We fit out indoor test pools for university robotics groups. Each group needs a floating, tethered camera platform that films the pool floor in stereo while overhead cameras track its position. Researchers push or tow it by hand over a 3 x 2 m area. It records on board, runs from its own supply and reports through a data tether.

Each customer gets one unit, adapted to their experiment, so the payload must be easy to change and the platform easy to level again. A leak must be noticed at the poolside before water reaches the electronics. The four tracking lamps must form a pattern that can't be mistaken from any heading.

This is a premium instrument: good data matters more than price. The maker is a small instrument firm with machining, sheet-metal, printing and electronics benches, and outside suppliers for casting, moulding, welding, finishing, rubber and catalogue parts.

| Target or limit | Value |
|---|---|
| Volume | 5 a year |
| Size, plugs fitted, without cables | 600 x 350 x 250 mm at most |
| Mass | 8 kg at most |
| Cameras, given | two DAVIS346, 60 x 40 x 25 mm, M3 side threads |
| Lenses, given | C mount, 33 mm across, 41 mm long |
| Stereo baseline | 100 to 140 mm |
| Running time | 5 h at 18 W |
| Recharge | overnight, hull shut |
| Water | fresh, up to 30 °C |
| Protection | IP68 |
| Internal pressure to bear and release | 0.15 bar |
| Level in still water | within 1° |
| Sideways knock on any lamp | 30 N |
| Sideways tug at the tether plug | 100 N |
| Hand leaning on top, ashore | 300 N |

## Design

**What floats, and how stiffly**

The cameras look straight down, so their stack sets the height. From the outside of the window upward I count 8 mm of pane with a 0.1 mm gap, 2 mm to the lens, 41 mm of lens, a 5 mm mount ring, 25 mm of camera and 22 mm of angled plug: 103 mm. A tub 92 mm high under an 8 mm lid takes that, if the plugs reach up into pockets in the lid.

A round tube with end caps is the usual underwater housing, but it floats badly. Its metacentre lies on its axis. With a 200 mm tube and the weight centred about 62 mm up, that leaves 38 mm of righting height. A flat box of 450 x 280 mm gives 280³ x 450 / 12 / 7.0 million = 118 mm from its waterplane alone, on a centre of buoyancy 35 mm up, so about 91 mm remains. It also gives both cameras a flat window. The box rights itself with 7.0 x 9.81 x 0.091 x π/180 = 0.11 N·m per degree.

A smaller box of 380 x 240 mm, at the full 8 kg, would draw 86 mm and put the lid joint almost in the water. Mine, at an estimated 7.0 kg, draws 55 mm. The wall fittings sit 33 mm below the lid's top, with the lower edges of their holes 7 mm above the waterline. At 8 kg that margin is gone, so every fitting is sealed as if submerged.

**Hull and lid**

At five a year no casting or moulding tool pays. A welded box would pull its sealing flange out of flat and need milling afterwards anyway. I mill the tub from 6061-T6 plate in three set-ups, for the inside, the underside and the end wall's holes, and anodise it. The price is swarf: a 480 x 310 x 92 mm block weighs 37 kg and most of it goes. Milling asks for 11 mm inner corners, so that a stout cutter reaches down the wall. Walls and floor are 3 mm, with floor ribs rising to 10 mm. The rib crossings and the solid pad over the window carry blind M4 threads, and no screw inside a seal passes through the hull.

The lid is milled too, with a 2.5 mm skin over 4 mm ribs. The pockets remove about 2.1 kg, which would otherwise sit high. One cross rib with its skin has a section modulus of about 113 mm³. If it alone took the 300 N hand over the 274 mm mouth, it would see 300 x 274 / 4 / 113 = 182 MPa, below the alloy's yield of roughly 240 MPa or more. At 0.15 bar the widest strip, 117 mm, hangs on screws 298 mm apart and sees about 170 MPa. The same pressure lifts the lid with 0.015 x 454 x 284 = 1.9 kN, or 88 N on each of 22 M4 screws. The screws stand outboard of a 3 mm O-ring, squeezed 23% in its 2.3 mm groove. A dowel at one end lets the lid on one way only.

**One pane for two lenses**

Two round windows would mean two seals and two planes of refraction to calibrate. I use one cast acrylic pane, 204 x 88 x 8 mm, milled with its faces left as cast. Water pressure hardly loads it; the screws set its thickness. Their heads and bush flanges sink 3.8 mm into 3.9 mm counterbores, leaving a 4.1 mm web.

Acrylic can't bear screw preload for long, so each of the 16 M3 screws clamps a turned 316 bush against the tub. The bush is 0.1 mm longer than the web, and the pane floats on its 2 mm ring at 25% squeeze. Holes of 5.4 mm round 4.8 mm bushes leave it room to swell. Foam rings round the lenses stop stray light and seal nothing.

The pane stands 8 mm proud of the hull. On a flat bench the box leans nearly 3° on the pane's edge, so ashore it needs two blocks, which aren't in the model yet. They keep feet out of the water and the view.

**Holding the baseline**

Screws in clearance holes would let the cameras shift. Instead, two identical milled rails clamp both cameras and a central bracket between them. A 60 mm saddle on each rail separates the cameras, and with two half-bodies of 30 mm that makes 120 mm. Pads lie against the cameras' backs. The unit is built on the bench and lowered onto two dowels, one of them 4 mm off the middle so that it can't go in reversed. Spare holes at 8 mm pitch take other payloads.

**Level again after a change**

The cameras sit at one side, so battery and computer lie in the opposite quarter. Three 316 discs of 48 g level what remains, two in the corner and one at the other end of that long side. Moving one disc 63 mm to the next thread shifts the heel by 0.048 x 9.81 x 0.063 / 0.11 = 0.27°. The blind threads are only 7 mm deep, so each height of stack needs a screw of its own length. Two M4 screws each of 16, 25 and 35 mm, for one, two and three discs, go in the box.

**Lamps that can be told apart**

Four opal globes stand 50, 75, 95 and 100 mm above the lid in an uneven plan. Four of the six spacings are easy to separate; the other two, 119.5 and 122.4 mm, are close, and the four have to tell them apart.

The stems are cold-drawn 316, 5 mm across. On the longest, 30 N at the globe acts 67 mm above the lock nut: 30 x 67.3 / 6.4 mm³ = 316 MPa at the M5 thread root. Annealed bar would bend; drawn bar holds if ordered to class C800, which yields at 500 MPa. A harder blow bends a stem without snapping it. The necked studs of standoffs and stems rely on tight shoulders, so those joints get thread locker. With the shoulders open, the necks would see 30 x 20 / 1.2 = 500 MPa on a stem and 30 x 100 / 6.3 = 476 MPa on the long standoff, so the tightening torque must be worked out before release.

**Power, leads and leaks**

A 14.4 V, 10.2 Ah pack holds 147 Wh, which is 8.2 h at 18 W. A 6.8 Ah pack would give 5.4 h when new, and 8% of ageing would use up its margin. The third layer of cells stands on the same footprint and makes the pack 57 mm high. Above 100 Wh it must be shipped as fully declared dangerous goods. It sits with the computer and power board on a bent 5052 tray, fitted out on the bench. Two bent straps hold the pack down on a foam pad.

Five bought M10 fittings share the end wall: charging socket, tether, relief valve, lamp cable and main switch. The four wired ones have keyed sockets on their dry sides, with 8, 4, 6 and 2 contacts, and the power board's headers run from 2 to 8 poles without a repeat, so none of these leads can go in the wrong place. Charging at 2 A takes 5.1 h plus the taper.

Floor pockets drain to a 20 mm gutter with a leak probe in each corner; a fifth probe lies in a sump on the pane. A wet probe flashes the lamps and warns the computer, which passes it up the tether. The latch clears only with the lid off and the pack unplugged. That is a nuisance, and deliberate.

The wet hull takes the heat: 18 W over 0.2 m² at 5 W/m²K is about 18 K above the water.

**Putting it together**

Dowels go in first, then window, fittings, probes and weights, the camera unit and the tray. Sync plugs follow the bracket screws, because one elbow covers a screw head. The lenses are focused and locked with the lid off. Lid and lamps close the hull, and a vacuum test through the valve's port proves every hull seal but the valve's own. Service means 22 screws each time.

**Check against the brief**

- Volume, 5 a year: met; no made piece needs its own mould or die.
- Size: met, 538 x 310 x 218 mm with plugs and boots.
- Mass: 7.0 kg as an estimate, met if the scales agree.
- Cameras and lenses: met, both fit as given.
- Baseline: met, 120 mm.
- Running time: met on paper, 8.2 h with a new pack. Aged to 80%, and with a tenth of its charge left when the computer halts, it still gives 147 x 0.8 x 0.9 / 18 = 5.9 h. What is left at the halt is to be tested.
- Recharge: met on paper, 5.1 h plus the taper through the service socket; charging pauses while the pack is too warm.
- Water at 30 °C: to be tested; I expect about 48 °C inside.
- IP68: to be tested, at a depth and time still to be agreed.
- 0.15 bar: the valve opens there and the lid holds by calculation; the thin floor at the gutter is to be tested.
- Level within 1°: to be tested afloat, with the discs to correct it.
- 30 N on a lamp: the stems hold in C800 bar; the shouldered joints need that torque, or thicker necks, and are to be tested.
- 100 N on the tether plug: at the plug's end, 49 mm out, it puts 4900 / 53 = 92 MPa in the M10 shank, against a yield of roughly 240 MPa. The 3 mm wall round it is to be tested.
- 300 N on top: the lid holds by calculation, at 182 MPa; the floor on its blocks is to be tested.
- Lamp pattern: met as a whole, with the one close pair. Read end for end, its nearest false match, it sets 177 mm against 153 mm.
- Leak warning: to be tested with measured water.
- Payload and levelling: four screws free the camera unit and one a disc, but only after the lid's 22; whether users find that easy is to be tried.
- Recording: the 1 TB drive takes 55 MB/s for 5 h; the cameras' data rate is to be measured against it.
- Cost: not costed.

design.py (build123d, millimetres) builds the pieces and their assembly, and ends with product, the parts list, where each made piece names the folder of its shop programs. Its other words: bodies: what moves as one, the first standing still; joins: how the copies of a body hold; joints: a tree, each at 0 in the pose drawn; holds_by: the pair that keeps a setting, or hand, or load; rocks: how it rocks; springs: their two ends; cables: drawn only; order: each copy with the way it comes from, and how far; show: about six seconds of the product at work; comes_out: pulls right out; yearly: how many are made in a year; spec: the ratings, loads, sizes and flows of such a product; balances: it walks, flies, swims or balances. Part 1 of 2:

FILE: design.py
"""Floating stereo event-camera platform: a sealed hull that films the pool floor, with four tracking lamps on its lid."""
import math

from build123d import *


# ---- Hull. Heights in the tub count from its underside.
LID_L, LID_W, LID_R, LID_T = 480, 310, 20, 8
TUB_L, TUB_W, TUB_R, TUB_H = 450, 280, 12, 92
FLANGE_T, FLANGE_FILLET = 7, 3
EDGE = 0.5  # chamfer on edges that a hand or a seal meets
WALL, FLOOR, INNER_R = 3, 3, 11
DECK, RIB = 10, 3  # height and width of the floor's ribs; the window pad is as high
RIBS_X, RIBS_Y = (-190, -106, -22, 84, 190), (-108, -45, 18, 112)
LIMBER = 20  # width of the gutter round the floor, and of the gaps that drain the inner pockets to it
LID_SCREW_EDGE, LID_PITCH_X, LID_PITCH_Y, LID_SCREWS_X, LID_SCREWS_Y = 6, 61.5, 65, 7, 4
LID_SINK = 9  # countersink for ISO 10642 M4
FLANGE_SINK = 5  # breaks the edge where a lid screw's thread comes out under the flange
LID_CORD, LID_GROOVE_W, LID_GROOVE_DEEP, LID_GROOVE_OUT = 3, 4, 2.3, 5  # OUT: from the tub's mouth to the groove's middle
SPIGOT_H, SPIGOT_PLAY, LID_RIM, LID_RIB, LID_SKIN = 2, 0.3, 5, 4, 2.5  # the lid's ribbed underside
POST_LAND = 6  # solid metal round a marker post's blind thread
KEY_HOLE_D, KEY_HOLE_DEEP = 5, 4.5  # for a dowel at one end of the flange, so that the lid goes on one way only

# ---- Window
PANE_W, PANE_T, PANE_R, PANE_ROUND, PANE_Y = 88, 8, 20, 2, 66
PANE_L, PANE_X = 204, 85
PANE_SCREW_EDGE, PANE_PITCH_X, PANE_PITCH_Y = 7, 40, 21
PANE_HOLE_D, PANE_BORE_D, PANE_BORE_R = 5.4, 8.5, 0.5  # the holes leave the pane room to swell
PANE_WEB, PANE_GAP = 4.1, 0.1  # the web is measured from the seal face; the ring holds the pane off the tub by the gap
BUSH_D, BUSH_BORE, BUSH_FLANGE_D, BUSH_FLANGE_T, BUSH_EDGE = 4.8, 3.2, 7, 0.8, 0.2
PANE_CORD, PANE_GROOVE_W, PANE_GROOVE_DEEP, PANE_GROOVE_EDGE, PANE_GROOVE_R = 2, 2.7, 1.4, 14, 14
PORT_D, SHIELD_SEAT_D, SHIELD_T, SHIELD_SQUEEZE = 38, 42, 8, 1  # the foam ring stops stray light and seals nothing
SUMP, DRAIN_W, DRAIN_DEEP, DRAIN_Y = (30, 50), 3, 1.5, -6.5  # both ports drain to a leak probe between them

# ---- Wall fittings, M10 x 1.5 in holes of 10.2
FITTING_PITCH, FITTING_DROP, FITTING_HOLE, FITTING_M, FITTING_SHANK = 40, 33, 10.2, 10, 14
HEAD_AF, HEAD_H, BARREL_D, BARREL_H = 15, 5, 12, 10
RING_BORE, RING_CORD, RING_GROOVE_D, RING_GROOVE_DEEP = 11, 1.2, 14.1, 0.9  # the ring bears clear of the hole's edge
PLUG_D, PLUG_L, PLUG_GAP, BOOT_D, BOOT_L = 14, 43, 1, 8.5, 24
BARREL_WALL, BARREL_DEEP, BARREL_KEY = 1.5, 3, (0.8, 1.2)  # the key clocks the plug's insert
COLLAR_D, COLLAR_H, INSERT_D, INSERT_H, PIN_D, PIN_H, PIN_CIRCLE = 14, 4, 11, 4, 1.5, 6, 7
PIN_STEP, PIN_SHIFT, PIN_GAP_TURN = 47, 1.2, 57  # seven pins leave a gap in their circle, and the eighth stands off centre toward it: the plug goes on one way only
PIN_SLEEVE_D, PIN_SLEEVE_H = 2.2, 3  # the rubber round each pin's root, which seals in the plug
PIN_ROOT, PIN_BARB_D, PIN_BARB_H, BEAD_D, BEAD_H = 5, 2.3, 2, 12.5, 2  # what keys the moulded insert to its pins and its collar
KNOB_D, KNOB_H, SWITCH_BLOCK_D, SWITCH_BLOCK = 14, 9, 8, 12
VENT_D, VENT_H, VENT_M, VENT_STUD = 13, 9, 6, 6
RELIEF_BORE, RELIEF_ROOM_D, RELIEF_ROOM_H, RELIEF_SEAT_Z, RELIEF_PORT = 4, 9, 5, 1.5, (4, 2)  # the valve in the vent plug
POPPET_T, POPPET_PLAY, POPPET_SQUEEZE, POPPET_LIFT, RELIEF_SPRING_D, RELIEF_WIRE = 1.5, 0.2, 0.2, 1, 6, 0.3
INNER_SOCKET_D, INNER_SOCKET_DEEP, INNER_FLAT, INNER_PLUG_D, INNER_PLUG_L, INNER_ELBOW = 6, 7, 0.5, 9, 14, 12  # the fittings' dry side
CONTACTS = {"service": 8, "tether": 4, "marker": 6, "switch": 2}
CONTACT_D, CONTACT_H, CONTACT_CIRCLE = 0.6, 3, 3.2

# ---- Stereo camera
BASELINE = 120
CAMERA_L, CAMERA_W, CAMERA_H = 60, 40, 25
MOUNT_D, MOUNT_PITCH, MOUNT_STUD = 25.4, 0.794, 4  # C and CS mount, 1 inch, 32 threads an inch
MOUNT_RING_D, MOUNT_RING_H = 30, 5
LENS_D, LENS_L, LENS_GLASS_D = 31, 41, 24
LENS_GAP = 2  # from the lens to the tub's underside
FOCUS_D, FOCUS_SEAT_D, FOCUS_H, FOCUS_DROP, ZOOM_DROP, FRONT_DROP = 33, 28, 8, 15, 5, 25
LENS_SEAMS, LENS_SEAM, MOUNT_RING_HOLE = (2, 38), 0.4, 2  # SEAMS: how far below the lens's shoulder
LOCK_M, LOCK_PITCH, LOCK_SHANK = 2, 0.4, 4  # the lens's lock screws
SYNC_X, SYNC_Y, SYNC_D, SYNC_H, SYNC_BORE, SYNC_FLOOR = 20, 9, 8, 6, 6, 1  # Hirose HR10A-7R
SYNC_SLEEVE_D, SYNC_SLEEVE_H = 11.5, 7
SYNC_PLUG_D, SYNC_PLUG_H, SYNC_OUTLET = 10, 22, (15, 17)  # OUTLET: how far out and how high the lead leaves its plug
USB_X, USB_OUTLET = -14, (18, 4)
RAIL_L, RAIL_H, RAIL_T, RAIL_PITCH, RAIL_HOLES, RAIL_ROW, RAIL_BORE_D, RAIL_BORE_DEEP = 172, 40, 6, 8, 20, 5, 6.5, 3.2
SPARE_D, SPARE_XS, SPARE_Y, SPARE_COLUMN_X, SPARE_PITCH = 2.5, (50, 62), 9, 34, 5  # the rail's small holes
SEAT_H, SEAT_W, SEAT_R, SEAT_L, SEAT_XS = 3, 5, 1, 8, (42, 76)  # pads on the rail that a camera's back lies against
SADDLE_LEG, SADDLE_R, SADDLE_PLAY = 4, 3.5, 0.1  # the rail's saddle sits on the column, and its ends stop the cameras
FOOT_L, FOOT_T, COLUMN_L, COLUMN_H, COLUMN_R, BRACKET_R = 64, 6, 32, 52, 4, 5.5  # camera bracket
BRACKET_WINDOW, BRACKET_WINDOW_Z = (22, 30), 23
FOOT_SCREW_X, FOOT_SCREW_Y, DOWEL_D, DOWEL_L, DOWEL_DEEP = 26, 13, 4, 10, 6
DOWEL_SHIFT = 4  # one dowel stands off the middle, so that the camera unit goes on one way only
DOWEL_SEAT_D, DOWEL_PASS_D = 3.98, 4.1  # the m6 dowels are tight in the tub and free in the bracket

# ---- Markers: an uneven pattern, so that the tracking cameras can tell them apart
SHORT_STEM, MIDDLE_STEM, LONG_STEM, SHORT_STANDOFF, LONG_STANDOFF = 30, 40, 50, 25, 40
MARKERS = ((-16, -131, 0, SHORT_STEM), (75, -53, SHORT_STANDOFF, SHORT_STEM), (81, 10, SHORT_STANDOFF, LONG_STEM), (198, 34, LONG_STANDOFF, MIDDLE_STEM))  # x, y, standoff, stem
MARKER_TURNS = (45, 200, 30, 185)  # the way in which each lead leaves its base
STEM_D, STANDOFF_AF, STEM_NUT_H = 5, 8, 2.7
STEM_STUD, STEM_RELIEF, STEM_RELIEF_D, STEM_SUNK, STEM_THREAD = 5.5, 1.5, 2.3, 5, 9  # an M3 stud above, an M5 thread below
STANDOFF_STUD, STANDOFF_RELIEF, STANDOFF_RELIEF_D = 6, 1, 4
GLOBE_D, GLOBE_RISE = 20, 8  # RISE: its centre over the base's top
BASE_D, BASE_H, BASE_TAPER = 14, 12, 2.5
LEAD_HOLE, LEAD_HOLE_Z, LEAD_SLEEVE_L, WIRE_D = 3, 7.7, 8, 0.9
NECK_D, NECK_H, NECK_PLAY, CUP_DEEP = 9, 3.5, 0.1, 6
LED_BORE_D, LED_SEAT_D, LED_SEAT_Z, LED_BORE_TOP = 5.1, 6, -4, 4.5  # heights from the globe's centre

# ---- Equipment, all of it
TRAY_X, TRAY_Y, TRAY_T, TRAY_LIP = (-175, 94), (-118, 28), 2, 12
TRAY_TAB_L, TRAY_TAB_W, TRAY_WINDOW_R = 16, 18, 6
TRAY_WINDOWS = ((-68, -60, 70, 56), (34, -72, 56, 56), (-64, -2, 64, 28), (34, -17, 90, 20))  # x, y, length, width
BATTERY_X, BATTERY_Y, BATTERY_W, BATTERY_H, BATTERY_L = -155, -45, 38, 57, 141  # the pack's largest sizes
PAD_T, PAD_SQUEEZE, PAD_W, PAD_L, PAD_R = 6, 2, 30, 120, 3
STRAP_T, STRAP_W, STRAP_PLAY, STRAP_FOOT, STRAP_SCREW_X, STRAP_Y = 1.5, 14, 0.5, 35, 28, 33
POST_D, POST_H, CLINCH_D = 4.2, 8, 5.4  # self-clinching standoffs and nuts
COMPUTER_AT, COMPUTER_L, COMPUTER_W, COMPUTER_HOLES = (-68, -60), 100, 80, (92, 60)
JACK_X, JACK_Z, USB_A_X, USB_A_Z, RJ45_X, RJ45_Z = -34, 6.5, (-10, 8), (3.5, 12), 30, 7
JACK_GRIP, USB_A_GRIP, RJ45_GRIP = 22, 28, 22
IO_AT = (42, 2)  # the computer's header for I2C and two inputs
PINCH = 0.02  # by which a socket's springs press on its plug
BOARD_AT, BOARD_L, BOARD_W, BOARD_R, BOARD_T, BOARD_HOLES, BOARD_HOLE_D = (34, -72), 80, 76, 3, 1.6, (72, 68), 3.2
XH_PITCH, XH_W, XH_H, XH_FLOOR, XH_PLUG_H = 2.5, 5.75, 7, 2, 8  # JST XH
# Poles, x, y, turn. No two headers have the same number of poles, so no plug fits another's place.
HEADERS = {"switch": (2, 32, 14, 0), "battery": (3, -26, 32, 0), "computer": (4, -12.5, 32, 0), "markers": (5, 23, 32, 0), "leak": (6, 4.5, 32, 0),
           "status": (7, -36, 14, 90), "charge": (8, -19, -32, 0)}
WEIGHT_D, WEIGHT_H, WEIGHT_COUNT = 28, 10, 2  # COUNT: in the stack; one more disc stands alone
CLIP_T, CLIP_W, CLIP_REACH, LEAD_D = 1.2, 10, 8, 5
DESICCANT_D, DESICCANT_L, DESICCANT_CAP_D, DESICCANT_CAP_L, DESICCANT_CLIP_D = 12.5, 80, 14, 6, 12
PROBE, PROBE_SPAN = (24, 10, 4), (416, 250)  # SPAN: between the probes in the floor's four corners

# ---- Threads: pitch, tap drill, clearance hole; depth of a blind thread, and of its hole
M3, M4, M5 = 3, 4, 5
PITCH, TAP_DRILL, CLEARANCE = {M3: 0.5, M4: 0.7, M5: 0.8}, {M3: 2.5, M4: 3.3, M5: 4.2}, {M3: 3.4, M4: 4.5}
BLIND, DRILLED = {M3: 6.8, M4: 7.1, M5: 7.2}, {M3: 7.6, M4: 8.2, M5: 8.4}
UNDER_REAMER, DRILL_POINT, REAM_STOCK = 1.1, 140, 0.2

# ---- What follows from these
INNER_L, INNER_W = TUB_L - 2 * WALL, TUB_W - 2 * WALL
TUB_Z, PANE_BORE_DEEP, BUSH_L = PANE_T + PANE_GAP, PANE_T - PANE_WEB, PANE_WEB + PANE_GAP
FLOOR_Z, DECK_Z, RIM_Z = TUB_Z + FLOOR, TUB_Z + DECK, TUB_Z + TUB_H
TOP_Z, TRAY_Z = RIM_Z + LID_T, DECK_Z + TRAY_T
FITTING_Z, BOARD_Z = TOP_Z - FITTING_DROP, DECK_Z + POST_H
CAMERA_Z = TUB_Z + LENS_GAP + LENS_L + MOUNT_RING_H
BATTERY_Z = TRAY_Z + PAD_T - PAD_SQUEEZE
RELIEF_SPRING_L = RELIEF_ROOM_H - POPPET_T + POPPET_SQUEEZE
STRAP_H = BATTERY_Z + BATTERY_H - TRAY_Z
UP, DOWN = (Align.CENTER, Align.CENTER, Align.MIN), (Align.CENTER, Align.CENTER, Align.MAX)


def row(count, pitch):
    return [(k - (count - 1) / 2) * pitch for k in range(count)]


def grid(xs, ys, at=(0, 0)):
    return [(at[0] + x, at[1] + y) for x in xs for y in ys]


def corners(size, at=(0, 0)):
    return grid(row(2, size[0]), row(2, size[1]), at)


def cells(xs, ys, length, width, rib):
    """The pockets (x0, y0, x1, y1) that ribs on the lines xs and ys leave in a field of that length and width."""
    def spans(lines, size):
        ends = [-size / 2, *(line + side * rib / 2 for line in lines for side in (-1, 1)), size / 2]
        return list(zip(ends[::2], ends[1::2]))
    return [(x0, y0, x1, y1) for x0, x1 in spans(xs, length) for y0, y1 in spans(ys, width)]


def covers(cell, x, y):
    return cell[0] < x < cell[2] and cell[1] < y < cell[3]


PANE_AT = (PANE_X, PANE_Y)
LID_SCREWS = grid(row(LID_SCREWS_X, LID_PITCH_X), row(2, LID_W - 2 * LID_SCREW_EDGE)) + grid(row(2, LID_L - 2 * LID_SCREW_EDGE), row(LID_SCREWS_Y, LID_PITCH_Y))
PANE_SCREWS = grid(row(5, PANE_PITCH_X), row(2, PANE_W - 2 * PANE_SCREW_EDGE)) + grid(row(2, PANE_L - 2 * PANE_SCREW_EDGE), row(3, PANE_PITCH_Y))
LID_GROOVE = (INNER_L + 2 * LID_GROOVE_OUT, INNER_W + 2 * LID_GROOVE_OUT, INNER_R + LID_GROOVE_OUT)
PANE_GROOVE = (PANE_L - 2 * PANE_GROOVE_EDGE, PANE_W - 2 * PANE_GROOVE_EDGE, PANE_GROOVE_R)
SPIGOT = (INNER_L - 2 * SPIGOT_PLAY, INNER_W - 2 * SPIGOT_PLAY, INNER_R - SPIGOT_PLAY)
PORTS = grid(row(2, BASELINE), [0], PANE_AT)
FLOOR_CELLS = [cell for cell in cells(RIBS_X, RIBS_Y, INNER_L, INNER_W, RIB) if not any(covers(cell, *port) for port in PORTS)]
# The cross ribs stay whole from gutter to gutter; between them, each lengthwise rib has a gap.
LIMBERS = [((x0 + x1) / 2, y1 + RIB / 2) for x0, _, x1, y1 in FLOOR_CELLS
           if RIBS_X[0] < x0 < RIBS_X[-1] and any(covers(cell, (x0 + x1) / 2, y1 + 2 * RIB) for cell in FLOOR_CELLS)]
LID_KEY = (LID_SCREW_EDGE - LID_L / 2, 0)
# The lid's ribs cross under three of the posts; the pocket under the fourth stops short of it. The sync plugs stand in pockets.
LID_RIBS_X, LID_RIBS_Y = (-117, MARKERS[0][0], (MARKERS[1][0] + MARKERS[2][0]) / 2), (MARKERS[1][1], MARKERS[2][1], PANE_Y + CAMERA_W / 2 + LID_RIB / 2)
LID_CELLS = [(*cell[:2], MARKERS[3][0] - POST_LAND, cell[3]) if covers(cell, *MARKERS[3][:2]) else cell
             for cell in cells(LID_RIBS_X, LID_RIBS_Y, INNER_L - 2 * LID_RIM, INNER_W - 2 * LID_RIM, LID_RIB)]
FITTINGS_Y = row(5, FITTING_PITCH)
SERVICE_PINS = [Pos(0, 0, COLLAR_H + INSERT_H) * Rot(0, 0, PIN_GAP_TURN) * place
                for place in [Pos(PIN_SHIFT, 0), *[Rot(0, 0, turn) * Pos(-PIN_CIRCLE / 2, 0) for turn in row(CONTACTS["service"] - 1, PIN_STEP)]]]
FOOT_SCREWS, DOWELS = corners((2 * FOOT_SCREW_X, 2 * FOOT_SCREW_Y)), [(-FOOT_SCREW_X, 0), (FOOT_SCREW_X, DOWEL_SHIFT)]
RAIL_BORES = grid(row(RAIL_HOLES, RAIL_PITCH), row(2, RAIL_H - 2 * RAIL_ROW))
RAIL_SPARES = grid([side * x for x in SPARE_XS for side in (-1, 1)], row(2, 2 * SPARE_Y)) + grid(row(2, 2 * SPARE_COLUMN_X), row(5, SPARE_PITCH))
RAIL_SEATS = grid([side * x for x in SEAT_XS for side in (-1, 1)], [CAMERA_H - RAIL_H / 2 + SEAT_W / 2])
SADDLE_L, SADDLE_GAP, SADDLE_Y = BASELINE - CAMERA_L, COLUMN_L + SADDLE_PLAY, DECK_Z + COLUMN_H - CAMERA_Z - RAIL_H / 2
CAMERA_SCREWS_X, COLUMN_SCREWS_X, COLUMN_SCREW_Z = row(2, 2 * RAIL_PITCH), row(2, 3 * RAIL_PITCH), CAMERA_Z + RAIL_ROW - DECK_Z
# Tray, weights and clips are screwed to crossings of the floor's ribs, the camera bracket to the window pad.
TRAY_SCREWS = grid((RIBS_X[1], RIBS_X[3]), (RIBS_Y[0], RIBS_Y[2]))
TRIM_TAPS = grid(RIBS_X[:1], RIBS_Y) + grid(RIBS_X[-1:], (RIBS_Y[0], RIBS_Y[-1]))  # the weights stand on the first and the fifth; the rest are spare, for another payload
WEIGHTS = [(*TRIM_TAPS[0], DECK_Z + k * WEIGHT_H) for k in range(WEIGHT_COUNT)] + [(*TRIM_TAPS[4], DECK_Z)]
FLOOR_CLIPS, DESICCANT_CLIP = grid(RIBS_X[-1:], RIBS_Y[1:3]), (RIBS_X[1], RIBS_Y[3])
DECK_TAPS = TRAY_SCREWS + TRIM_TAPS + FLOOR_CLIPS + [DESICCANT_CLIP] + [(PANE_X + x, PANE_Y + y) for x, y in FOOT_SCREWS]
STRAPS = grid([0], row(2, 2 * STRAP_Y), (BATTERY_X, BATTERY_Y))
STRAP_SCREWS, TRAY_CLIP = corners((2 * STRAP_SCREW_X, 2 * STRAP_Y), (BATTERY_X, BATTERY_Y)), (40, 4)
TRAY_POSTS = corners(COMPUTER_HOLES, COMPUTER_AT) + corners(BOARD_HOLES, BOARD_AT)
TRAY_NUTS = STRAP_SCREWS + [TRAY_CLIP]


# ---- Shapes that several pieces share
def drilled(*steps):
    """A blind hole down from z = 0, in steps of (diameter, depth), ending in the drill's point."""
    outline, top = [(0, 0)], 0
    for d, depth in steps:
        outline += [(d / 2, -top), (d / 2, -depth)]
        top = depth
    with BuildPart() as hole:
        with BuildSketch(Plane.XZ):
            Polygon(*outline, (0, -top - d / 2 / math.tan(math.radians(DRILL_POINT / 2))), align=None)
        revolve()
    return hole.part


def tapped(m):
    return drilled((m, BLIND[m]), (TAP_DRILL[m], DRILLED[m]))


def dowel_seat():
    return drilled((DOWEL_SEAT_D, DOWEL_DEEP), (DOWEL_D - REAM_STOCK, DOWEL_DEEP + UNDER_REAMER))


def band(length, width, radius, across):
    """A groove's plan, about a rounded rectangle."""
    with BuildSketch() as plan:
        RectangleRounded(length + across, width + across, radius + across / 2)
        RectangleRounded(length - across, width - across, radius - across / 2, mode=Mode.SUBTRACT)
    return plan.sketch


def pockets(boxes):
    with BuildSketch() as plan:
        for x0, y0, x1, y1 in boxes:
            with Locations(((x0 + x1) / 2, (y0 + y1) / 2)):
                RectangleRounded(x1 - x0, y1 - y0, INNER_R)
    return plan.sketch


# ---- Made pieces
def make_tub():
    with BuildPart() as tub:
        with BuildSketch():
            RectangleRounded(TUB_L, TUB_W, TUB_R)
        extrude(amount=TUB_H - FLANGE_T)
        with BuildSketch(Plane.XY.offset(TUB_H)):
            RectangleRounded(LID_L, LID_W, LID_R)
        extrude(amount=-FLANGE_T)
        fillet(tub.faces().filter_by(Plane.XY).sort_by(Axis.Z)[1].inner_wires()[0].edges(), FLANGE_FILLET)
        chamfer(tub.faces().filter_by(Plane.XY).sort_by(Axis.Z)[1].outer_wire().edges(), EDGE)  # the hull is lifted by its flange
        with BuildSketch(Plane.XY.offset(DECK)):
            RectangleRounded(INNER_L, INNER_W, INNER_R)
        extrude(amount=TUB_H, mode=Mode.SUBTRACT)
        chamfer(tub.edges().group_by(Axis.Z)[0] + tub.edges().group_by(Axis.Z)[-1], EDGE)
        extrude(Pos(0, 0, FLOOR) * pockets(FLOOR_CELLS), DECK - FLOOR, mode=Mode.SUBTRACT)
        # Bilge: all pockets drain to a gutter along the walls, and so to the probes in the corners
        with BuildSketch(Plane.XY.offset(FLOOR)):
            RectangleRounded(INNER_L, INNER_W, INNER_R)
            Rectangle(INNER_L - 2 * LIMBER, INNER_W - 2 * LIMBER, mode=Mode.SUBTRACT)
            with Locations(*LIMBERS):
                Rectangle(LIMBER, 2 * RIB)
        extrude(amount=DECK - FLOOR, mode=Mode.SUBTRACT)
        # Lid seat
        extrude(Pos(0, 0, TUB_H) * band(*LID_GROOVE, LID_GROOVE_W), -LID_GROOVE_DEEP, mode=Mode.SUBTRACT)
        with Locations(*[Pos(x, y, TUB_H - FLANGE_T) * Rot(180, 0, 0) for x, y in LID_SCREWS]):
            CounterSinkHole(M4 / 2, FLANGE_SINK / 2, FLANGE_T, counter_sink_angle=90)
        with Locations((*LID_KEY, TUB_H)):
            add(dowel_seat(), mode=Mode.SUBTRACT)
        # Window seat: its threads are blind, so that no screw can leak
        with Locations(*PORTS):
            Cylinder(PORT_D / 2, DECK, align=UP, mode=Mode.SUBTRACT)
            with Locations((0, 0, DECK)):
                Cylinder(SHIELD_SEAT_D / 2, SHIELD_T, align=DOWN, mode=Mode.SUBTRACT)
        with BuildSketch():
            with Locations(PANE_AT):
                RectangleRounded(*SUMP, INNER_R)
        extrude(amount=DECK, mode=Mode.SUBTRACT)
        with Locations((PANE_X, PANE_Y + DRAIN_Y)):
            Box(BASELINE, DRAIN_W, DRAIN_DEEP, align=UP, mode=Mode.SUBTRACT)
        extrude(Pos(*PANE_AT) * band(*PANE_GROOVE, PANE_GROOVE_W), PANE_GROOVE_DEEP, mode=Mode.SUBTRACT)
        with Locations(*[Pos(PANE_X + x, PANE_Y + y) * Rot(180, 0, 0) for x, y in PANE_SCREWS]):
            add(tapped(M3), mode=Mode.SUBTRACT)
        # Threads and dowel holes in the floor
        with Locations(*[(x, y, DECK) for x, y in DECK_TAPS]):
            add(tapped(M4), mode=Mode.SUBTRACT)
        with Locations(*[(PANE_X + x, PANE_Y + y, DECK) for x, y in DOWELS]):
            add(dowel_seat(), mode=Mode.SUBTRACT)
        # Seats for M10 bulkhead fittings
        with BuildSketch(Plane.YZ.offset(TUB_L / 2)):
            with Locations(*grid(FITTINGS_Y, [FITTING_Z - TUB_Z])):
                Circle(FITTING_HOLE / 2)
        extrude(amount=-WALL, mode=Mode.SUBTRACT)
    return tub.part


def make_lid():
    with BuildPart() as lid:
        with BuildSketch():
            RectangleRounded(LID_L, LID_W, LID_R)
        extrude(amount=LID_T)
        chamfer(lid.edges().group_by(Axis.Z)[0] + lid.edges().group_by(Axis.Z)[-1], EDGE)
        with BuildSketch():
            RectangleRounded(*SPIGOT)
        extrude(amount=-SPIGOT_H)
        chamfer(lid.edges().group_by(Axis.Z)[0], EDGE)
        extrude(Pos(0, 0, -SPIGOT_H) * pockets(LID_CELLS), SPIGOT_H + LID_T - LID_SKIN, mode=Mode.SUBTRACT)
        with Locations(*[(x, y, LID_T) for x, y in LID_SCREWS]):
            CounterSinkHole(CLEARANCE[M4] / 2, LID_SINK / 2, LID_T, counter_sink_angle=90)
        with Locations(*[(x, y, LID_T) for x, y, *_ in MARKERS]):
            add(tapped(M5), mode=Mode.SUBTRACT)
        with Locations(Pos(*LID_KEY) * Rot(180, 0, 0)):
            add(drilled((KEY_HOLE_D, KEY_HOLE_DEEP)), mode=Mode.SUBTRACT)
    return lid.part


def make_window():
    with BuildPart() as pane:
        with BuildSketch():
            RectangleRounded(PANE_L, PANE_W, PANE_R)
        extrude(amount=PANE_T)
        fillet(pane.edges().group_by(Axis.Z)[0], PANE_ROUND)
        with Locations(*[Pos(x, y) * Rot(180, 0, 0) for x, y in PANE_SCREWS]):
            CounterBoreHole(PANE_HOLE_D / 2, PANE_BORE_D / 2, PANE_BORE_DEEP, PANE_T)
        roots = pane.edges().filter_by_position(Axis.Z, PANE_BORE_DEEP, PANE_BORE_DEEP).filter_by(GeomType.CIRCLE)
        fillet(roots.group_by(SortBy.RADIUS)[-1], PANE_BORE_R)
    return pane.part


def make_window_bush():
    """Carries its screw's preload to the tub, so that the acrylic bears only the push of the ring."""
    with BuildPart() as bush:
        Cylinder(BUSH_FLANGE_D / 2, BUSH_FLANGE_T, align=DOWN)
        Cylinder(BUSH_D / 2, BUSH_L, align=UP)
        chamfer(bush.edges().group_by(Axis.Z)[-1], BUSH_EDGE)
        Hole(BUSH_BORE / 2)
    return bush.part


def make_light_shield():
    with BuildPart() as shield:
        with BuildSketch():
            Circle((SHIELD_SEAT_D + SHIELD_SQUEEZE) / 2)
            Circle((LENS_D - SHIELD_SQUEEZE) / 2, mode=Mode.SUBTRACT)
        extrude(amount=SHIELD_T)
    return shield.part


def make_stereo_rail():
    """Its saddle and pads set both cameras square and at the baseline; the screws, in six of its holes, only clamp."""
    with BuildPart() as rail:
        Box(RAIL_L, RAIL_H, RAIL_T, align=UP)
        chamfer(rail.edges().group_by(Axis.Z)[0] + rail.edges().group_by(Axis.Z)[-1], EDGE)
        with Locations(*[(x, y, RAIL_T) for x, y in RAIL_BORES]):
            CounterBoreHole(CLEARANCE[M3] / 2, RAIL_BORE_D / 2, RAIL_BORE_DEEP, RAIL_T)
        with Locations(*RAIL_SPARES):
            Cylinder(SPARE_D / 2, RAIL_T, align=UP, mode=Mode.SUBTRACT)
        with BuildSketch():
            with Locations((0, SADDLE_Y - SADDLE_LEG)):
                Rectangle(SADDLE_L, SADDLE_LEG + SEAT_W, align=(Align.CENTER, Align.MIN))
            with Locations((0, SADDLE_Y)):
                RectangleRounded(SADDLE_GAP, COLUMN_H, SADDLE_R, align=(Align.CENTER, Align.MAX), mode=Mode.SUBTRACT)
            with Locations(*RAIL_SEATS):
                RectangleRounded(SEAT_L, SEAT_W, SEAT_R)
        extrude(amount=-SEAT_H)
        chamfer(rail.edges().group_by(Axis.Z)[0], EDGE)
    return rail.part


def make_camera_bracket():
    with BuildPart() as bracket:
        with BuildSketch(Plane.XZ) as side:
            Rectangle(FOOT_L, FOOT_T, align=(Align.CENTER, Align.MIN))
            Rectangle(COLUMN_L, COLUMN_H, align=(Align.CENTER, Align.MIN))
            fillet([v for v in side.vertices() if math.isclose(abs(v.X), COLUMN_L / 2) and math.isclose(v.Y, FOOT_T)], BRACKET_R)
            fillet(side.vertices().group_by(Axis.Y)[-1], COLUMN_R)
            with Locations((0, BRACKET_WINDOW_Z)):
                RectangleRounded(*BRACKET_WINDOW, BRACKET_R, mode=Mode.SUBTRACT)
        extrude(amount=CAMERA_W / 2, both=True)
        with Locations(*FOOT_SCREWS):
            Cylinder(CLEARANCE[M4] / 2, FOOT_T, align=UP, mode=Mode.SUBTRACT)
        with Locations(*DOWELS):
            Cylinder(DOWEL_PASS_D / 2, FOOT_T, align=UP, mode=Mode.SUBTRACT)
        with Locations(*[Pos(x, side * CAMERA_W / 2, COLUMN_SCREW_Z) * Rot(-90 * side, 0, 0) for x in COLUMN_SCREWS_X for side in (-1, 1)]):
            add(tapped(M3), mode=Mode.SUBTRACT)
    return bracket.part


def make_tray():
    (x0, x1), (y0, y1) = TRAY_X, TRAY_Y
    with BuildPart() as tray:
        with BuildSketch(Plane.YZ.offset(x0)) as section:
            with BuildLine():
                FilletPolyline((y0, TRAY_LIP), (y0, 0), (y1, 0), (y1, TRAY_LIP), radius=2 * TRAY_T)
                FilletPolyline((y0 + TRAY_T, TRAY_LIP), (y0 + TRAY_T, TRAY_T), (y1 - TRAY_T, TRAY_T), (y1 - TRAY_T, TRAY_LIP), radius=TRAY_T)
                Line((y0, TRAY_LIP), (y0 + TRAY_T, TRAY_LIP))
                Line((y1, TRAY_LIP), (y1 - TRAY_T, TRAY_LIP))
            make_face()
        extrude(amount=x1 - x0, dir=(1, 0, 0))
        with BuildSketch() as tabs:
            with Locations(*[(x0, y) for _, y in STRAPS]):
                Rectangle(TRAY_TAB_L, TRAY_TAB_W, align=(Align.MAX, Align.CENTER))
            fillet(tabs.vertices().group_by(Axis.X)[0], 2 * TRAY_T)
        extrude(amount=TRAY_T)
        with BuildSketch():
            for x, y, length, width in TRAY_WINDOWS:
                with Locations((x, y)):
                    RectangleRounded(length, width, TRAY_WINDOW_R)
            for d, places in ((CLEARANCE[M4], TRAY_SCREWS), (POST_D, TRAY_POSTS), (CLINCH_D, TRAY_NUTS)):
                with Locations(*places):
                    Circle(d / 2)
        extrude(amount=TRAY_T, mode=Mode.SUBTRACT)
    return tray.part


def make_battery_strap():
    leg, top, foot = BATTERY_W / 2 + STRAP_PLAY + STRAP_T / 2, STRAP_H + STRAP_T / 2, STRAP_T / 2
    with BuildPart() as strap:
        with BuildLine(Plane.XZ) as middle:
            FilletPolyline((-STRAP_FOOT, foot), (-leg, foot), (-leg, top), (leg, top), (leg, foot), (STRAP_FOOT, foot), radius=1.5 * STRAP_T)
        with BuildSketch(Plane.YZ.offset(-STRAP_FOOT)):
            Rectangle(STRAP_W, STRAP_T, align=(Align.CENTER, Align.MIN))
        sweep(path=middle.line)
        fillet([e for e in strap.edges().filter_by(Axis.Z) if math.isclose(abs(e.center().X), STRAP_FOOT)], 2 * STRAP_T)
        with Locations(*grid(row(2, 2 * STRAP_SCREW_X), [0])):
            Cylinder(CLEARANCE[M4] / 2, STRAP_T, align=UP, mode=Mode.SUBTRACT)
    return strap.part


def make_battery_pad():
    with BuildPart() as pad:
        with BuildSketch():
            RectangleRounded(PAD_W, PAD_L, PAD_R)
        extrude(amount=PAD_T)
    return pad.part


def make_trim_weight():
    """One of the discs that level the hull; moved to the next thread, it shifts the heel by a quarter of a degree."""
    with BuildPart() as weight:
        Cylinder(WEIGHT_D / 2, WEIGHT_H, align=UP)
        chamfer(weight.edges().filter_by(GeomType.CIRCLE), EDGE)
        Hole(CLEARANCE[M4] / 2)
    return weight.part


def make_power_board():
    with BuildPart() as board:
        with BuildSketch():
            RectangleRounded(BOARD_L, BOARD_W, BOARD_R)
            with Locations(*corners(BOARD_HOLES)):
                Circle(BOARD_HOLE_D / 2, mode=Mode.SUBTRACT)
        extrude(amount=BOARD_T)
    return board.part


def stem(length):
    """A cold-drawn rod, which bends under a hard blow and does not snap. Its foot is threaded without a neck and locked by a nut, once the marker's lead points the right way."""
    with BuildPart() as rod:
        with Locations((0, 0, length)):
            Cylinder(STEM_D / 2, length + STEM_SUNK, align=DOWN)
            Cylinder(STEM_RELIEF_D / 2, STEM_RELIEF, align=UP)
        with Locations((0, 0, length + STEM_RELIEF)):
            Cylinder(M3 / 2, STEM_STUD - STEM_RELIEF, align=UP)
        chamfer(rod.edges().group_by(Axis.Z)[0] + rod.edges().group_by(Axis.Z)[-1], EDGE)
    return rod.part


def make_short_stem():
    return stem(SHORT_STEM)


def make_middle_stem():
    return stem(MIDDLE_STEM)


def make_long_stem():
    return stem(LONG_STEM)


def make_marker_base():
    with BuildPart() as base:
        Cylinder(BASE_D / 2, BASE_H, align=UP)
        chamfer(base.edges().group_by(Axis.Z)[0], BASE_TAPER)
        chamfer(base.edges().group_by(Axis.Z)[-1], EDGE)
        with Locations((0, 0, BASE_H)):
            CounterBoreHole(M3 / 2, NECK_D / 2, CUP_DEEP, BASE_H)  # the cup is potted round the lamp's leads
        with Locations(Pos(0, 0, LEAD_HOLE_Z) * Rot(0, 90, 0)):
            Cylinder(LEAD_HOLE / 2, BASE_D, align=UP, mode=Mode.SUBTRACT)
    return base.part


def make_marker_globe():
    with BuildPart() as globe:
        Sphere(GLOBE_D / 2)
        split(bisect_by=Plane.XY.offset(-GLOBE_RISE))
        with Locations((0, 0, -GLOBE_RISE)):
            Cylinder((NECK_D - NECK_PLAY) / 2, NECK_H, align=DOWN)
        neck = GLOBE_RISE + NECK_H
        with Locations(Pos(0, 0, -neck) * Rot(180, 0, 0)):
            add(drilled((LED_SEAT_D, neck + LED_SEAT_Z), (LED_BORE_D, neck + LED_BORE_TOP)), mode=Mode.SUBTRACT)
    return globe.part


# ---- Screws, nuts and seals
def screw(m, length, head, head_d, head_h, key):
    with BuildPart() as part:
        Cylinder(m / 2, length, align=DOWN)
        chamfer(part.edges().group_by(Axis.Z)[0], 0.1 * m)
        if head == "countersunk":
            Cone(m / 2, head_d / 2, head_h, align=DOWN)
        else:
            Cylinder(head_d / 2, head_h, align=UP)
            fillet(part.edges().group_by(Axis.Z)[-1], head_h * (0.85 if head == "button" else 0.1))
        with BuildSketch(part.faces().sort_by(Axis.Z)[-1]):
            RegularPolygon(key / 2, 6, major_radius=False)
        extrude(amount=-0.6 * head_h, mode=Mode.SUBTRACT)
    return part.part


def make_lid_screw():
    return screw(M4, 14, "countersunk", 8.96, 2.48, 2.5)


def make_window_screw():
    return screw(M3, 10, "cap", 5.5, 3, 2.5)


def make_rail_screw():
    return screw(M3, 8, "cap", 5.5, 3, 2.5)


def make_bracket_screw():
    return screw(M4, 12, "cap", 7, 4, 3)


def make_weight_screw():
    return screw(M4, 25, "cap", 7, 4, 3)


def make_short_weight_screw():
    return screw(M4, 16, "cap", 7, 4, 3)


def make_tray_screw():
    return screw(M4, 8, "button", 7.6, 2.2, 2.5)


def make_board_screw():
    return screw(M3, 6, "button", 5.7, 1.65, 2)


def sleeve(outside, bore, height):
    with BuildPart() as part:
        with BuildSketch():
            Circle(outside / 2)
            Circle(bore / 2, mode=Mode.SUBTRACT)
        extrude(amount=height)
    return part.part


def hexagon(across_flats, height):
    """With turned corners."""
    with BuildPart() as part:
        Cylinder(0.59 * across_flats, height, align=UP)
        chamfer(part.edges().filter_by(GeomType.CIRCLE), 0.08 * across_flats)
        with BuildSketch():
            RegularPolygon(across_flats / 2, 6, major_radius=False)
        extrude(amount=height, mode=Mode.INTERSECT)
    return part.part


def make_clinch_standoff():
    return sleeve(POST_D, M3, POST_H)


def make_clinch_nut():
    with BuildPart() as nut:
        Cylinder(7.9 / 2, 2, align=UP)
        Cylinder(CLINCH_D / 2, 0.9, align=DOWN)
        Hole(M4 / 2)
    return nut.part


def make_fitting_nut():
    with BuildPart() as nut:
        add(hexagon(16, 5))
        Hole(FITTING_M / 2)
    return nut.part


def make_stem_nut():
    with BuildPart() as nut:
        add(hexagon(STANDOFF_AF, STEM_NUT_H))
        Hole(M5 / 2)
    return nut.part


def make_dowel():
    with BuildPart() as pin:
        Cylinder(DOWEL_D / 2, DOWEL_L, align=UP)
        chamfer(pin.edges().filter_by(GeomType.CIRCLE), 0.4)
    return pin.part


def standoff(length):
    with BuildPart() as post:
        add(hexagon(STANDOFF_AF, length))
        Cylinder(STANDOFF_RELIEF_D / 2, STANDOFF_RELIEF, align=DOWN)
        with Locations((0, 0, -STANDOFF_RELIEF)):
            Cylinder(M5 / 2, STANDOFF_STUD - STANDOFF_RELIEF, align=DOWN)
        with Locations((0, 0, length)):
            Cylinder(M5 / 2, BLIND[M5], align=DOWN, mode=Mode.SUBTRACT)
    return post.part


def make_short_standoff():
    return standoff(SHORT_STANDOFF)


def make_long_standoff():
    return standoff(LONG_STANDOFF)


def laid_ring(length, width, radius, cord):
    """An O-ring as it lies in a groove of that plan."""
    with BuildPart() as ring:
        with BuildSketch(mode=Mode.PRIVATE) as plan:
            RectangleRounded(length, width, radius)
        path = plan.sketch.wire()
        with BuildSketch(Plane(path @ 0, z_dir=path % 0)):
            Circle(cord / 2)
        sweep(path=path)
    return ring.part


def make_lid_ring():
    return laid_ring(*LID_GROOVE, LID_CORD)


def make_window_ring():
    return laid_ring(*PANE_GROOVE, PANE_CORD)


def make_fitting_ring():
    with BuildPart() as ring:
        Torus((RING_BORE + RING_CORD) / 2, RING_CORD / 2)
    return ring.part


# ---- Wall fittings: z points out of the hull, and the head seats on z = 0
def bulkhead(bore):
    with BuildPart() as body:
        add(hexagon(HEAD_AF, HEAD_H))
        add(sleeve(RING_GROOVE_D, RING_BORE, RING_GROOVE_DEEP), mode=Mode.SUBTRACT)
        Cylinder(FITTING_M / 2, FITTING_SHANK, align=DOWN)
        chamfer(body.edges().group_by(Axis.Z)[0], 2 * EDGE)
        if bore:
            Hole(bore / 2)
    return body.part


def contact_pins(count):
    with BuildPart() as pins:
        with PolarLocations(CONTACT_CIRCLE / 2, count):
            Cylinder(CONTACT_D / 2, CONTACT_H, align=UP)
    return pins.part


def inner_nose(contacts, d):
    """What enters a fitting from the dry side, up from z = 0: a flat clocks it, and its contacts fit that one fitting."""
    with BuildPart() as nose:
        Cylinder(d / 2, INNER_SOCKET_DEEP, align=UP)
        split(bisect_by=Plane.YZ.offset(INNER_SOCKET_D / 2 - INNER_FLAT), keep=Keep.BOTTOM)
        with Locations((0, 0, INNER_SOCKET_DEEP - CONTACT_H)):
            add(contact_pins(contacts), mode=Mode.SUBTRACT)
    return nose.part


def wired_bulkhead(contacts, block=0):
    """It has no lead, so that it passes wall and nut as it is sold."""
    with BuildPart() as body:
        add(bulkhead(0))
        Cylinder(SWITCH_BLOCK_D / 2, FITTING_SHANK + block, align=DOWN)
        with Locations((0, 0, -FITTING_SHANK - block)):
            add(inner_nose(contacts, INNER_SOCKET_D - PINCH), mode=Mode.SUBTRACT)
    return body.part


def inner_plug(contacts, angled=False):
    with BuildPart() as plug:
        Cylinder(INNER_PLUG_D / 2, INNER_PLUG_L, align=DOWN)
        chamfer(plug.edges().group_by(Axis.Z)[0], 2 * EDGE)
        add(inner_nose(contacts, INNER_SOCKET_D))
        if angled:
            with Locations(Pos(0, 0, -INNER_PLUG_L / 2) * Rot(0, 90, 0)):
                Cylinder(LEAD_D / 2 + 1, INNER_ELBOW, align=UP)
    return plug.part


def make_service_inner_plug():
    return inner_plug(CONTACTS["service"])


def make_tether_inner_plug():
    return inner_plug(CONTACTS["tether"])


def make_marker_inner_plug():
    return inner_plug(CONTACTS["marker"])


def make_switch_inner_plug():
    return inner_plug(CONTACTS["switch"], angled=True)


def make_service_socket():
    with BuildPart() as socket:
        add(wired_bulkhead(CONTACTS["service"]))
        with Locations((0, 0, HEAD_H)):
            add(sleeve(COLLAR_D, INSERT_D, COLLAR_H))
            Cylinder(BEAD_D / 2, BEAD_H, align=UP, mode=Mode.SUBTRACT)
    return socket.part


def make_service_insert():
    with BuildPart() as insert:
        Cylinder(INSERT_D / 2, COLLAR_H + INSERT_H, align=UP)
        fillet(insert.edges().group_by(Axis.Z)[-1], EDGE)
        Cylinder(BEAD_D / 2, BEAD_H, align=UP)
        with Locations(*SERVICE_PINS):
            Cylinder(PIN_SLEEVE_D / 2, PIN_SLEEVE_H, align=UP)
            add(make_service_pin(), mode=Mode.SUBTRACT)
    return insert.part


def make_service_pin():
    with BuildPart() as pin:
        Cylinder(PIN_D / 2, PIN_H, align=UP)
        fillet(pin.edges().group_by(Axis.Z)[-1], EDGE)
        Cylinder(PIN_D / 2, PIN_ROOT, align=DOWN)
        with Locations((0, 0, -PIN_ROOT)):
            Cylinder(PIN_BARB_D / 2, PIN_BARB_H, align=UP)
    return pin.part


def make_tether_bulkhead():
    return wired_bulkhead(CONTACTS["tether"])


def make_marker_bulkhead():
    return wired_bulkhead(CONTACTS["marker"])


def socket_barrel(contacts):
    with BuildPart() as barrel:
        Cylinder(BARREL_D / 2, BARREL_H, align=UP)
        with Locations((0, 0, BARREL_H)):
            Hole(BARREL_D / 2 - BARREL_WALL, BARREL_DEEP)
            with PolarLocations(3, contacts):
                Hole(0.5, 8)
            with PolarLocations(BARREL_D / 2 - BARREL_WALL, 1, 180 / contacts):
                Box(2 * BARREL_KEY[0], BARREL_KEY[1], BARREL_DEEP, align=DOWN)
    return barrel.part


def make_tether_socket():
    return socket_barrel(CONTACTS["tether"])


def make_marker_socket():
    return socket_barrel(CONTACTS["marker"])


def cable_plug():
    with BuildPart() as plug:
        Cylinder(PLUG_D / 2, PLUG_L, align=UP)
        chamfer(plug.edges().filter_by(GeomType.CIRCLE), 2 * EDGE)
        Cylinder(BARREL_D / 2, BARREL_H - PLUG_GAP, align=UP, mode=Mode.SUBTRACT)  # M12 x 1
    return plug.part


def make_tether_plug():
    return cable_plug()


def make_marker_plug():
    return cable_plug()


def make_plug_boot():
    with BuildPart() as boot:
        Cone(BOOT_D / 2, BOOT_D / 2 - 0.75, BOOT_L, align=UP)
    return boot.part


def make_vent_body():
    with BuildPart() as vent:
        add(bulkhead(VENT_M - 1))
        with Locations((0, 0, HEAD_H)):
            Hole(VENT_M / 2, VENT_STUD + 2)
    return vent.part


def make_vent_plug():
    """Houses the relief valve, and screws out for the vacuum test and before the lid is opened."""
    with BuildPart() as plug:
        Cylinder(VENT_D / 2, VENT_H, align=UP)
        chamfer(plug.edges().group_by(Axis.Z)[-1], EDGE)
        Cylinder(VENT_M / 2, VENT_STUD, align=DOWN)
        with Locations((0, 0, VENT_H)):
            Box(VENT_D, 1.5, 1.5, align=DOWN, mode=Mode.SUBTRACT)
        with Locations((0, 0, RELIEF_SEAT_Z)):
            Cylinder(RELIEF_BORE / 2, RELIEF_SEAT_Z + VENT_STUD, align=DOWN, mode=Mode.SUBTRACT)
            Cylinder(RELIEF_ROOM_D / 2, RELIEF_ROOM_H, align=UP, mode=Mode.SUBTRACT)
            with PolarLocations(RELIEF_BORE / 2, 4):
                Box(VENT_D, *RELIEF_PORT, align=(Align.MIN, Align.CENTER, Align.MIN), mode=Mode.SUBTRACT)
    return plug.part


def make_vent_poppet():
    with BuildPart() as poppet:
        Cylinder((RELIEF_ROOM_D - POPPET_PLAY) / 2, POPPET_T, align=UP)
    return poppet.part


def make_vent_spring():
    return sleeve(RELIEF_SPRING_D, RELIEF_SPRING_D - 2 * RELIEF_WIRE, RELIEF_SPRING_L)


def make_switch_body():
    with BuildPart() as switch:
        add(wired_bulkhead(CONTACTS["switch"], SWITCH_BLOCK))
        with Locations((0, 0, HEAD_H)):
            Hole(5.1 / 2, 10)
    return switch.part


def make_switch_knob():
    with BuildPart() as knob:
        Cylinder(KNOB_D / 2, KNOB_H, align=UP)
        chamfer(knob.edges().group_by(Axis.Z)[-1], 2 * EDGE)
        with PolarLocations(KNOB_D / 2 + 0.6, 8):
            Cylinder(1.2, KNOB_H, align=UP, mode=Mode.SUBTRACT)
        Cylinder(5 / 2, 10, align=DOWN)
    return knob.part


# ---- Cameras: they look along -z, with the mount's face on z = 0
def make_camera():
    with BuildPart() as body:
        Box(CAMERA_L, CAMERA_W, CAMERA_H, align=UP)
        chamfer(body.edges(), 2 * EDGE)
        Cylinder(MOUNT_D / 2, MOUNT_STUD + 1, align=UP, mode=Mode.SUBTRACT)
        Box(10, 8, 12.5, align=UP, mode=Mode.SUBTRACT)  # down to the sensor
        sides = [Pos(0, s * CAMERA_W / 2, RAIL_ROW) * Rot(-90 * s, 0, 0) for s in (-1, 1)]
        sides += [Pos(s * CAMERA_L / 2, 0, RAIL_ROW) * Rot(0, 0, 90) * Rot(90 * s, 0, 0) for s in (-1, 1)]
        with Locations(*sides):
            Cylinder(6.35 / 2, BLIND[M3], align=DOWN, mode=Mode.SUBTRACT)  # 1/4-20
            with Locations(*grid(CAMERA_SCREWS_X, [0])):
                Cylinder(M3 / 2, BLIND[M3], align=DOWN, mode=Mode.SUBTRACT)
        with Locations((USB_X, 0, CAMERA_H)):
            Box(2 - PINCH, 12.2, 5, align=DOWN, mode=Mode.SUBTRACT)  # USB 3 micro-B
    return body.part

def sync_receptacle(pins):
    with BuildPart() as socket:
        Cylinder(SYNC_D / 2, SYNC_H, align=UP)
        with Locations((0, 0, SYNC_H)):
            Hole(SYNC_BORE / 2, SYNC_H - SYNC_FLOOR - (0 if pins else CONTACT_H))
        with Locations((0, 0, SYNC_FLOOR)):
            add(contact_pins(4), mode=Mode.ADD if pins else Mode.SUBTRACT)
    return socket.part


def make_sync_socket():
    """The camera's sync input, HR10A-7R-4S."""
    return sync_receptacle(pins=False)


def make_sync_output():
    """HR10A-7R-4P."""
    return sync_receptacle(pins=True)


def make_mount_ring():
    with BuildPart() as ring:
        Cylinder(MOUNT_RING_D / 2, MOUNT_RING_H, align=DOWN)
        Cylinder(MOUNT_D / 2, MOUNT_STUD, align=UP)
        Hole(MOUNT_D / 2 - 2)
        with Locations((0, 0, -MOUNT_RING_H)):
            Cylinder(MOUNT_D / 2, MOUNT_STUD + 0.3, align=UP, mode=Mode.SUBTRACT)
        with Locations(Pos(MOUNT_RING_D / 2, 0, -MOUNT_RING_H / 2) * Rot(0, 90, 0)):
            Cylinder(MOUNT_RING_HOLE / 2, 1, align=DOWN, mode=Mode.SUBTRACT)  # for a hook spanner
    return ring.part


def make_lens_barrel():
    with BuildPart() as barrel:
        Cylinder(LENS_D / 2, LENS_L, align=DOWN)
        chamfer(barrel.edges().filter_by(GeomType.CIRCLE), 2 * EDGE)
        Cylinder(MOUNT_D / 2, MOUNT_STUD, align=UP)
        with Locations((0, 0, -FOCUS_DROP - FOCUS_H / 2)):
            add(sleeve(FOCUS_D, FOCUS_SEAT_D, FOCUS_H), mode=Mode.SUBTRACT)
        with Locations((0, 0, 3 - LENS_L)):
            Cylinder(LENS_GLASS_D / 2, 2, align=UP, mode=Mode.SUBTRACT)  # the front element's seat, behind its retaining lip
        Hole(LENS_GLASS_D / 2 - 1)
        with Locations(*[(0, 0, -drop) for drop in LENS_SEAMS]):
            add(sleeve(FOCUS_D, LENS_D - 2 * LENS_SEAM, LENS_SEAM), mode=Mode.SUBTRACT)
        with Locations(*[Pos(0, -FOCUS_SEAT_D / 2, -drop) * Rot(90, 0, 0) for drop in (ZOOM_DROP, FRONT_DROP)]):
            Cylinder(LOCK_M / 2, LOCK_SHANK, align=UP, mode=Mode.SUBTRACT)
    return barrel.part


def make_lens_glass():
    with BuildPart() as glass:
        with BuildSketch(Plane.XZ):
            with BuildLine():
                Polyline((0, 1), (0, 5), (LENS_GLASS_D / 2, 5), (LENS_GLASS_D / 2, 3.5))
                TangentArc((0, 1), (LENS_GLASS_D / 2, 3.5), tangent=(1, 0))
            make_face()
        revolve()
    return glass.part


def make_focus_ring():
    with BuildPart() as ring:
        Cylinder(FOCUS_D / 2, FOCUS_H - 0.1)
        Hole(FOCUS_SEAT_D / 2 + 0.03)
        with Locations(Rot(90, 0, 0)):
            Cylinder(LOCK_M / 2, FOCUS_D, align=UP, mode=Mode.SUBTRACT)
    return ring.part


def make_lock_screw():
    with BuildPart() as part:
        Cylinder(LOCK_M / 2, LOCK_SHANK, align=UP)
        with Locations((0, 0, LOCK_SHANK)):
            Cylinder(1.75, 5, align=UP)
    return part.part


def sync_elbow(pins):
    out, high = SYNC_OUTLET
    with BuildPart() as plug:
        with Locations((0, 0, SYNC_H)):
            Cylinder(SYNC_SLEEVE_D / 2, SYNC_SLEEVE_H, align=UP)  # the push-pull sleeve
            Cylinder(SYNC_PLUG_D / 2, SYNC_PLUG_H - SYNC_H, align=UP)
            Cylinder(SYNC_BORE / 2, SYNC_H - SYNC_FLOOR - (CONTACT_H if pins else 0), align=DOWN)
        chamfer(plug.edges().group_by(Axis.Z)[-1], 2 * EDGE)
        with Locations(Pos(0, 0, high) * Rot(0, 90, 0)):
            Cylinder(2.5, out, align=UP)
        with Locations((0, 0, SYNC_FLOOR)):
            add(contact_pins(4), mode=Mode.ADD if pins else Mode.SUBTRACT)
    return plug.part


def make_sync_plug():
    return sync_elbow(pins=True)


def make_sync_output_plug():
    return sync_elbow(pins=False)


def make_camera_plug():
    out, high = USB_OUTLET
    with BuildPart() as plug:
        Box(12, 22, 2 * high, align=UP)
        fillet(plug.edges().filter_by(Axis.Z), 3)
        Box(2, 12.2, 5, align=DOWN)
        with Locations(Pos(0, 0, high) * Rot(0, -90, 0)):
            Cylinder(3, out, align=UP)
    return plug.part


# ---- Computer (its sockets and plugs meet on y = 0), battery and small parts
def make_computer_board():
    with BuildPart() as board:
        with BuildSketch():
            RectangleRounded(COMPUTER_L, COMPUTER_W, BOARD_R)
            with Locations(*corners(COMPUTER_HOLES)):
                Circle(BOARD_HOLE_D / 2, mode=Mode.SUBTRACT)
        extrude(amount=BOARD_T)
        with Locations((0, -10, BOARD_T)):
            Box(70, 45, 5, align=UP)  # processor module
        Box(80, 22, 3, align=DOWN)  # M.2 2280 drive
    return board.part


def make_computer_sink():
    with BuildPart() as sink:
        Box(58, 40, 12, align=UP)
        with Locations((0, 0, 3)), GridLocations(0, 4, 1, 9):
            Box(58, 2.8, 9, align=UP, mode=Mode.SUBTRACT)
    return sink.part


def make_computer_fan():
    with BuildPart() as fan:
        with BuildSketch():
            RectangleRounded(40, 40, 3)
            Circle(19, mode=Mode.SUBTRACT)
            Circle(9)
            with PolarLocations(14, 7):
                Rectangle(12, 2, rotation=25)
        extrude(amount=7)
    return fan.part


FRONT, BACK = (Align.CENTER, Align.MIN, Align.CENTER), (Align.CENTER, Align.MAX, Align.CENTER)
SEATED = (Align.CENTER, Align.MAX, Align.MIN)


def make_usb_socket():
    with BuildPart() as socket:
        Box(14.5, 17, 15.5, align=SEATED)
        with Locations(*[(0, 0, z) for z in USB_A_Z]):
            Box(12, 11, 4.5 - PINCH, align=BACK, mode=Mode.SUBTRACT)  # USB type A
    return socket.part


def make_usb_plug():
    with BuildPart() as plug:
        Box(16, USB_A_GRIP, 8, align=FRONT)
        fillet(plug.edges().filter_by(Axis.Y), 2)
        Box(12, 11, 4.5, align=BACK)
    return plug.part


def make_network_socket():
    with BuildPart() as socket:
        Box(16, 21, 13.5, align=SEATED)
        with Locations((0, 0, RJ45_Z)):
            Box(11.7, 14, 8 - PINCH, align=BACK, mode=Mode.SUBTRACT)  # RJ45
    return socket.part


def make_network_plug():
    with BuildPart() as plug:
        Box(13, RJ45_GRIP, 10, align=FRONT)
        chamfer(plug.edges().group_by(Axis.Y)[-1], 2)
        Box(11.7, 14, 8, align=BACK)
    return plug.part


def make_power_socket():
    with BuildPart() as socket:
        Box(9, 14, 11, align=SEATED)
        with Locations(Pos(0, 0, JACK_Z) * Rot(90, 0, 0)):
            Cylinder((5.5 - PINCH) / 2, 9.5, align=UP, mode=Mode.SUBTRACT)  # barrel jack 5.5 x 2.5
    return socket.part


def make_power_plug():
    with BuildPart() as plug:
        with Locations(Rot(90, 0, 0)):
            Cylinder(5.5 / 2, 9.5, align=UP)
            Cone(3, 4.5, JACK_GRIP, align=DOWN)
    return plug.part


def xh_header(poles):
    """About the middle of its row of pins; the slots in one wall key the plug."""
    with BuildPart() as header:
        with Locations((0, -0.5)):
            Box((poles + 1) * XH_PITCH, XH_W, XH_H, align=UP)
            with Locations((0, 0, XH_FLOOR)):
                Box((poles + 1) * XH_PITCH - 1.6, XH_W - 1.6 - PINCH, XH_H, align=UP, mode=Mode.SUBTRACT)
        with Locations(*[(x, XH_W / 2 - 1, XH_FLOOR) for x in row(2, (poles - 1) * XH_PITCH)]):
            Box(1, 1, XH_H, align=UP, mode=Mode.SUBTRACT)
    return header.part


def xh_plug(poles):
    with BuildPart() as plug:
        with Locations((0, -0.5, XH_FLOOR)):
            Box((poles + 1) * XH_PITCH - 1.6, XH_W - 1.6, XH_PLUG_H, align=UP)
        with Locations(*[(x, XH_W / 2 - 1, XH_FLOOR) for x in row(2, (poles - 1) * XH_PITCH)]):
            Box(0.8, 1, XH_PLUG_H, align=UP)
    return plug.part


def make_signal_socket():
    return xh_header(HEADERS["status"][0])


def make_two_pole_header():
    return xh_header(2)


def make_three_pole_header():
    return xh_header(3)


def make_four_pole_header():
    return xh_header(4)


def make_five_pole_header():
    return xh_header(5)


def make_six_pole_header():
    return xh_header(6)


def make_seven_pole_header():
    return xh_header(7)


def make_eight_pole_header():
    return xh_header(8)


def make_two_pole_plug():
    return xh_plug(2)


def make_three_pole_plug():
    return xh_plug(3)


def make_four_pole_plug():
    return xh_plug(4)


def make_five_pole_plug():
    return xh_plug(5)


def make_six_pole_plug():
    return xh_plug(6)


def make_seven_pole_plug():
    return xh_plug(7)


def make_eight_pole_plug():
    return xh_plug(8)


def make_battery():
    with BuildPart() as pack:
        Box(BATTERY_W, BATTERY_L, BATTERY_H, align=UP)
        fillet(pack.edges().filter_by(Axis.Y), BATTERY_W / 4 - 0.5)
    return pack.part


def make_leak_probe():
    with BuildPart() as probe:
        Box(*PROBE, align=UP)
        fillet(probe.edges().filter_by(Axis.Z), 2)
    return probe.part


def make_desiccant():
    with BuildPart() as cartridge:
        Cylinder(DESICCANT_D / 2, DESICCANT_L, rotation=(90, 0, 0))
        with GridLocations(0, DESICCANT_L - DESICCANT_CAP_L, 1, 2):
            Cylinder(DESICCANT_CAP_D / 2, DESICCANT_CAP_L, rotation=(90, 0, 0))
        fillet(cartridge.edges().group_by(Axis.Y)[0] + cartridge.edges().group_by(Axis.Y)[-1], 2)
    return cartridge.part


def p_clip(d):
    """Drawn shut, about its screw; what it holds runs along y, on the -x side."""
    loop, bend, reach = (d + CLIP_T) / 2, 1 + CLIP_T / 2, d / 2 + CLIP_REACH
    centre, upper = loop + CLIP_T / 2, 1.5 * CLIP_T + 0.02
    fall = math.degrees(math.asin((centre - upper - bend) / (loop + bend)))
    heel = (loop + bend) * math.cos(math.radians(fall)) - reach
    with BuildPart() as clip:
        with BuildLine(Plane.XZ) as middle:
            Line((CLIP_W / 2, CLIP_T / 2), (-reach, CLIP_T / 2))
            CenterArc((-reach, centre), loop, -90, -270 - fall)
            CenterArc((heel, upper + bend), bend, 180 - fall, 90 + fall)
            Line((heel, upper), (CLIP_W / 2, upper))
        with BuildSketch(Plane.YZ.offset(CLIP_W / 2)):
            Rectangle(CLIP_W, CLIP_T, align=(Align.CENTER, Align.MIN))
        sweep(path=middle.line)
        Hole(4.4 / 2)
        fillet(clip.edges().filter_by(Axis.Z).group_by(Axis.X)[-1], 0.4 * CLIP_W)
    return clip.part


def make_lead_clip():
    return p_clip(LEAD_D)


def make_desiccant_clip():
    """Smaller than the cartridge, which it squeezes; the cartridge's caps can't pass it."""
    return p_clip(DESICCANT_CLIP_D)


def make_marker_lamp():
    with BuildPart() as led:
        Cylinder(5 / 2, 8.6, align=UP)
        fillet(led.edges().group_by(Axis.Z)[-1], 2.4)
        Cylinder(5.8 / 2, 1, align=UP)
        with GridLocations(0, 2.5, 1, 2):
            Box(0.5, 0.5, 4, align=DOWN)
    return led.part


def make_marker_sleeve():
    return sleeve(LEAD_HOLE, LEAD_HOLE - 0.8, LEAD_SLEEVE_L)


# ---- Places
FLIP = Rot(180, 0, 0)
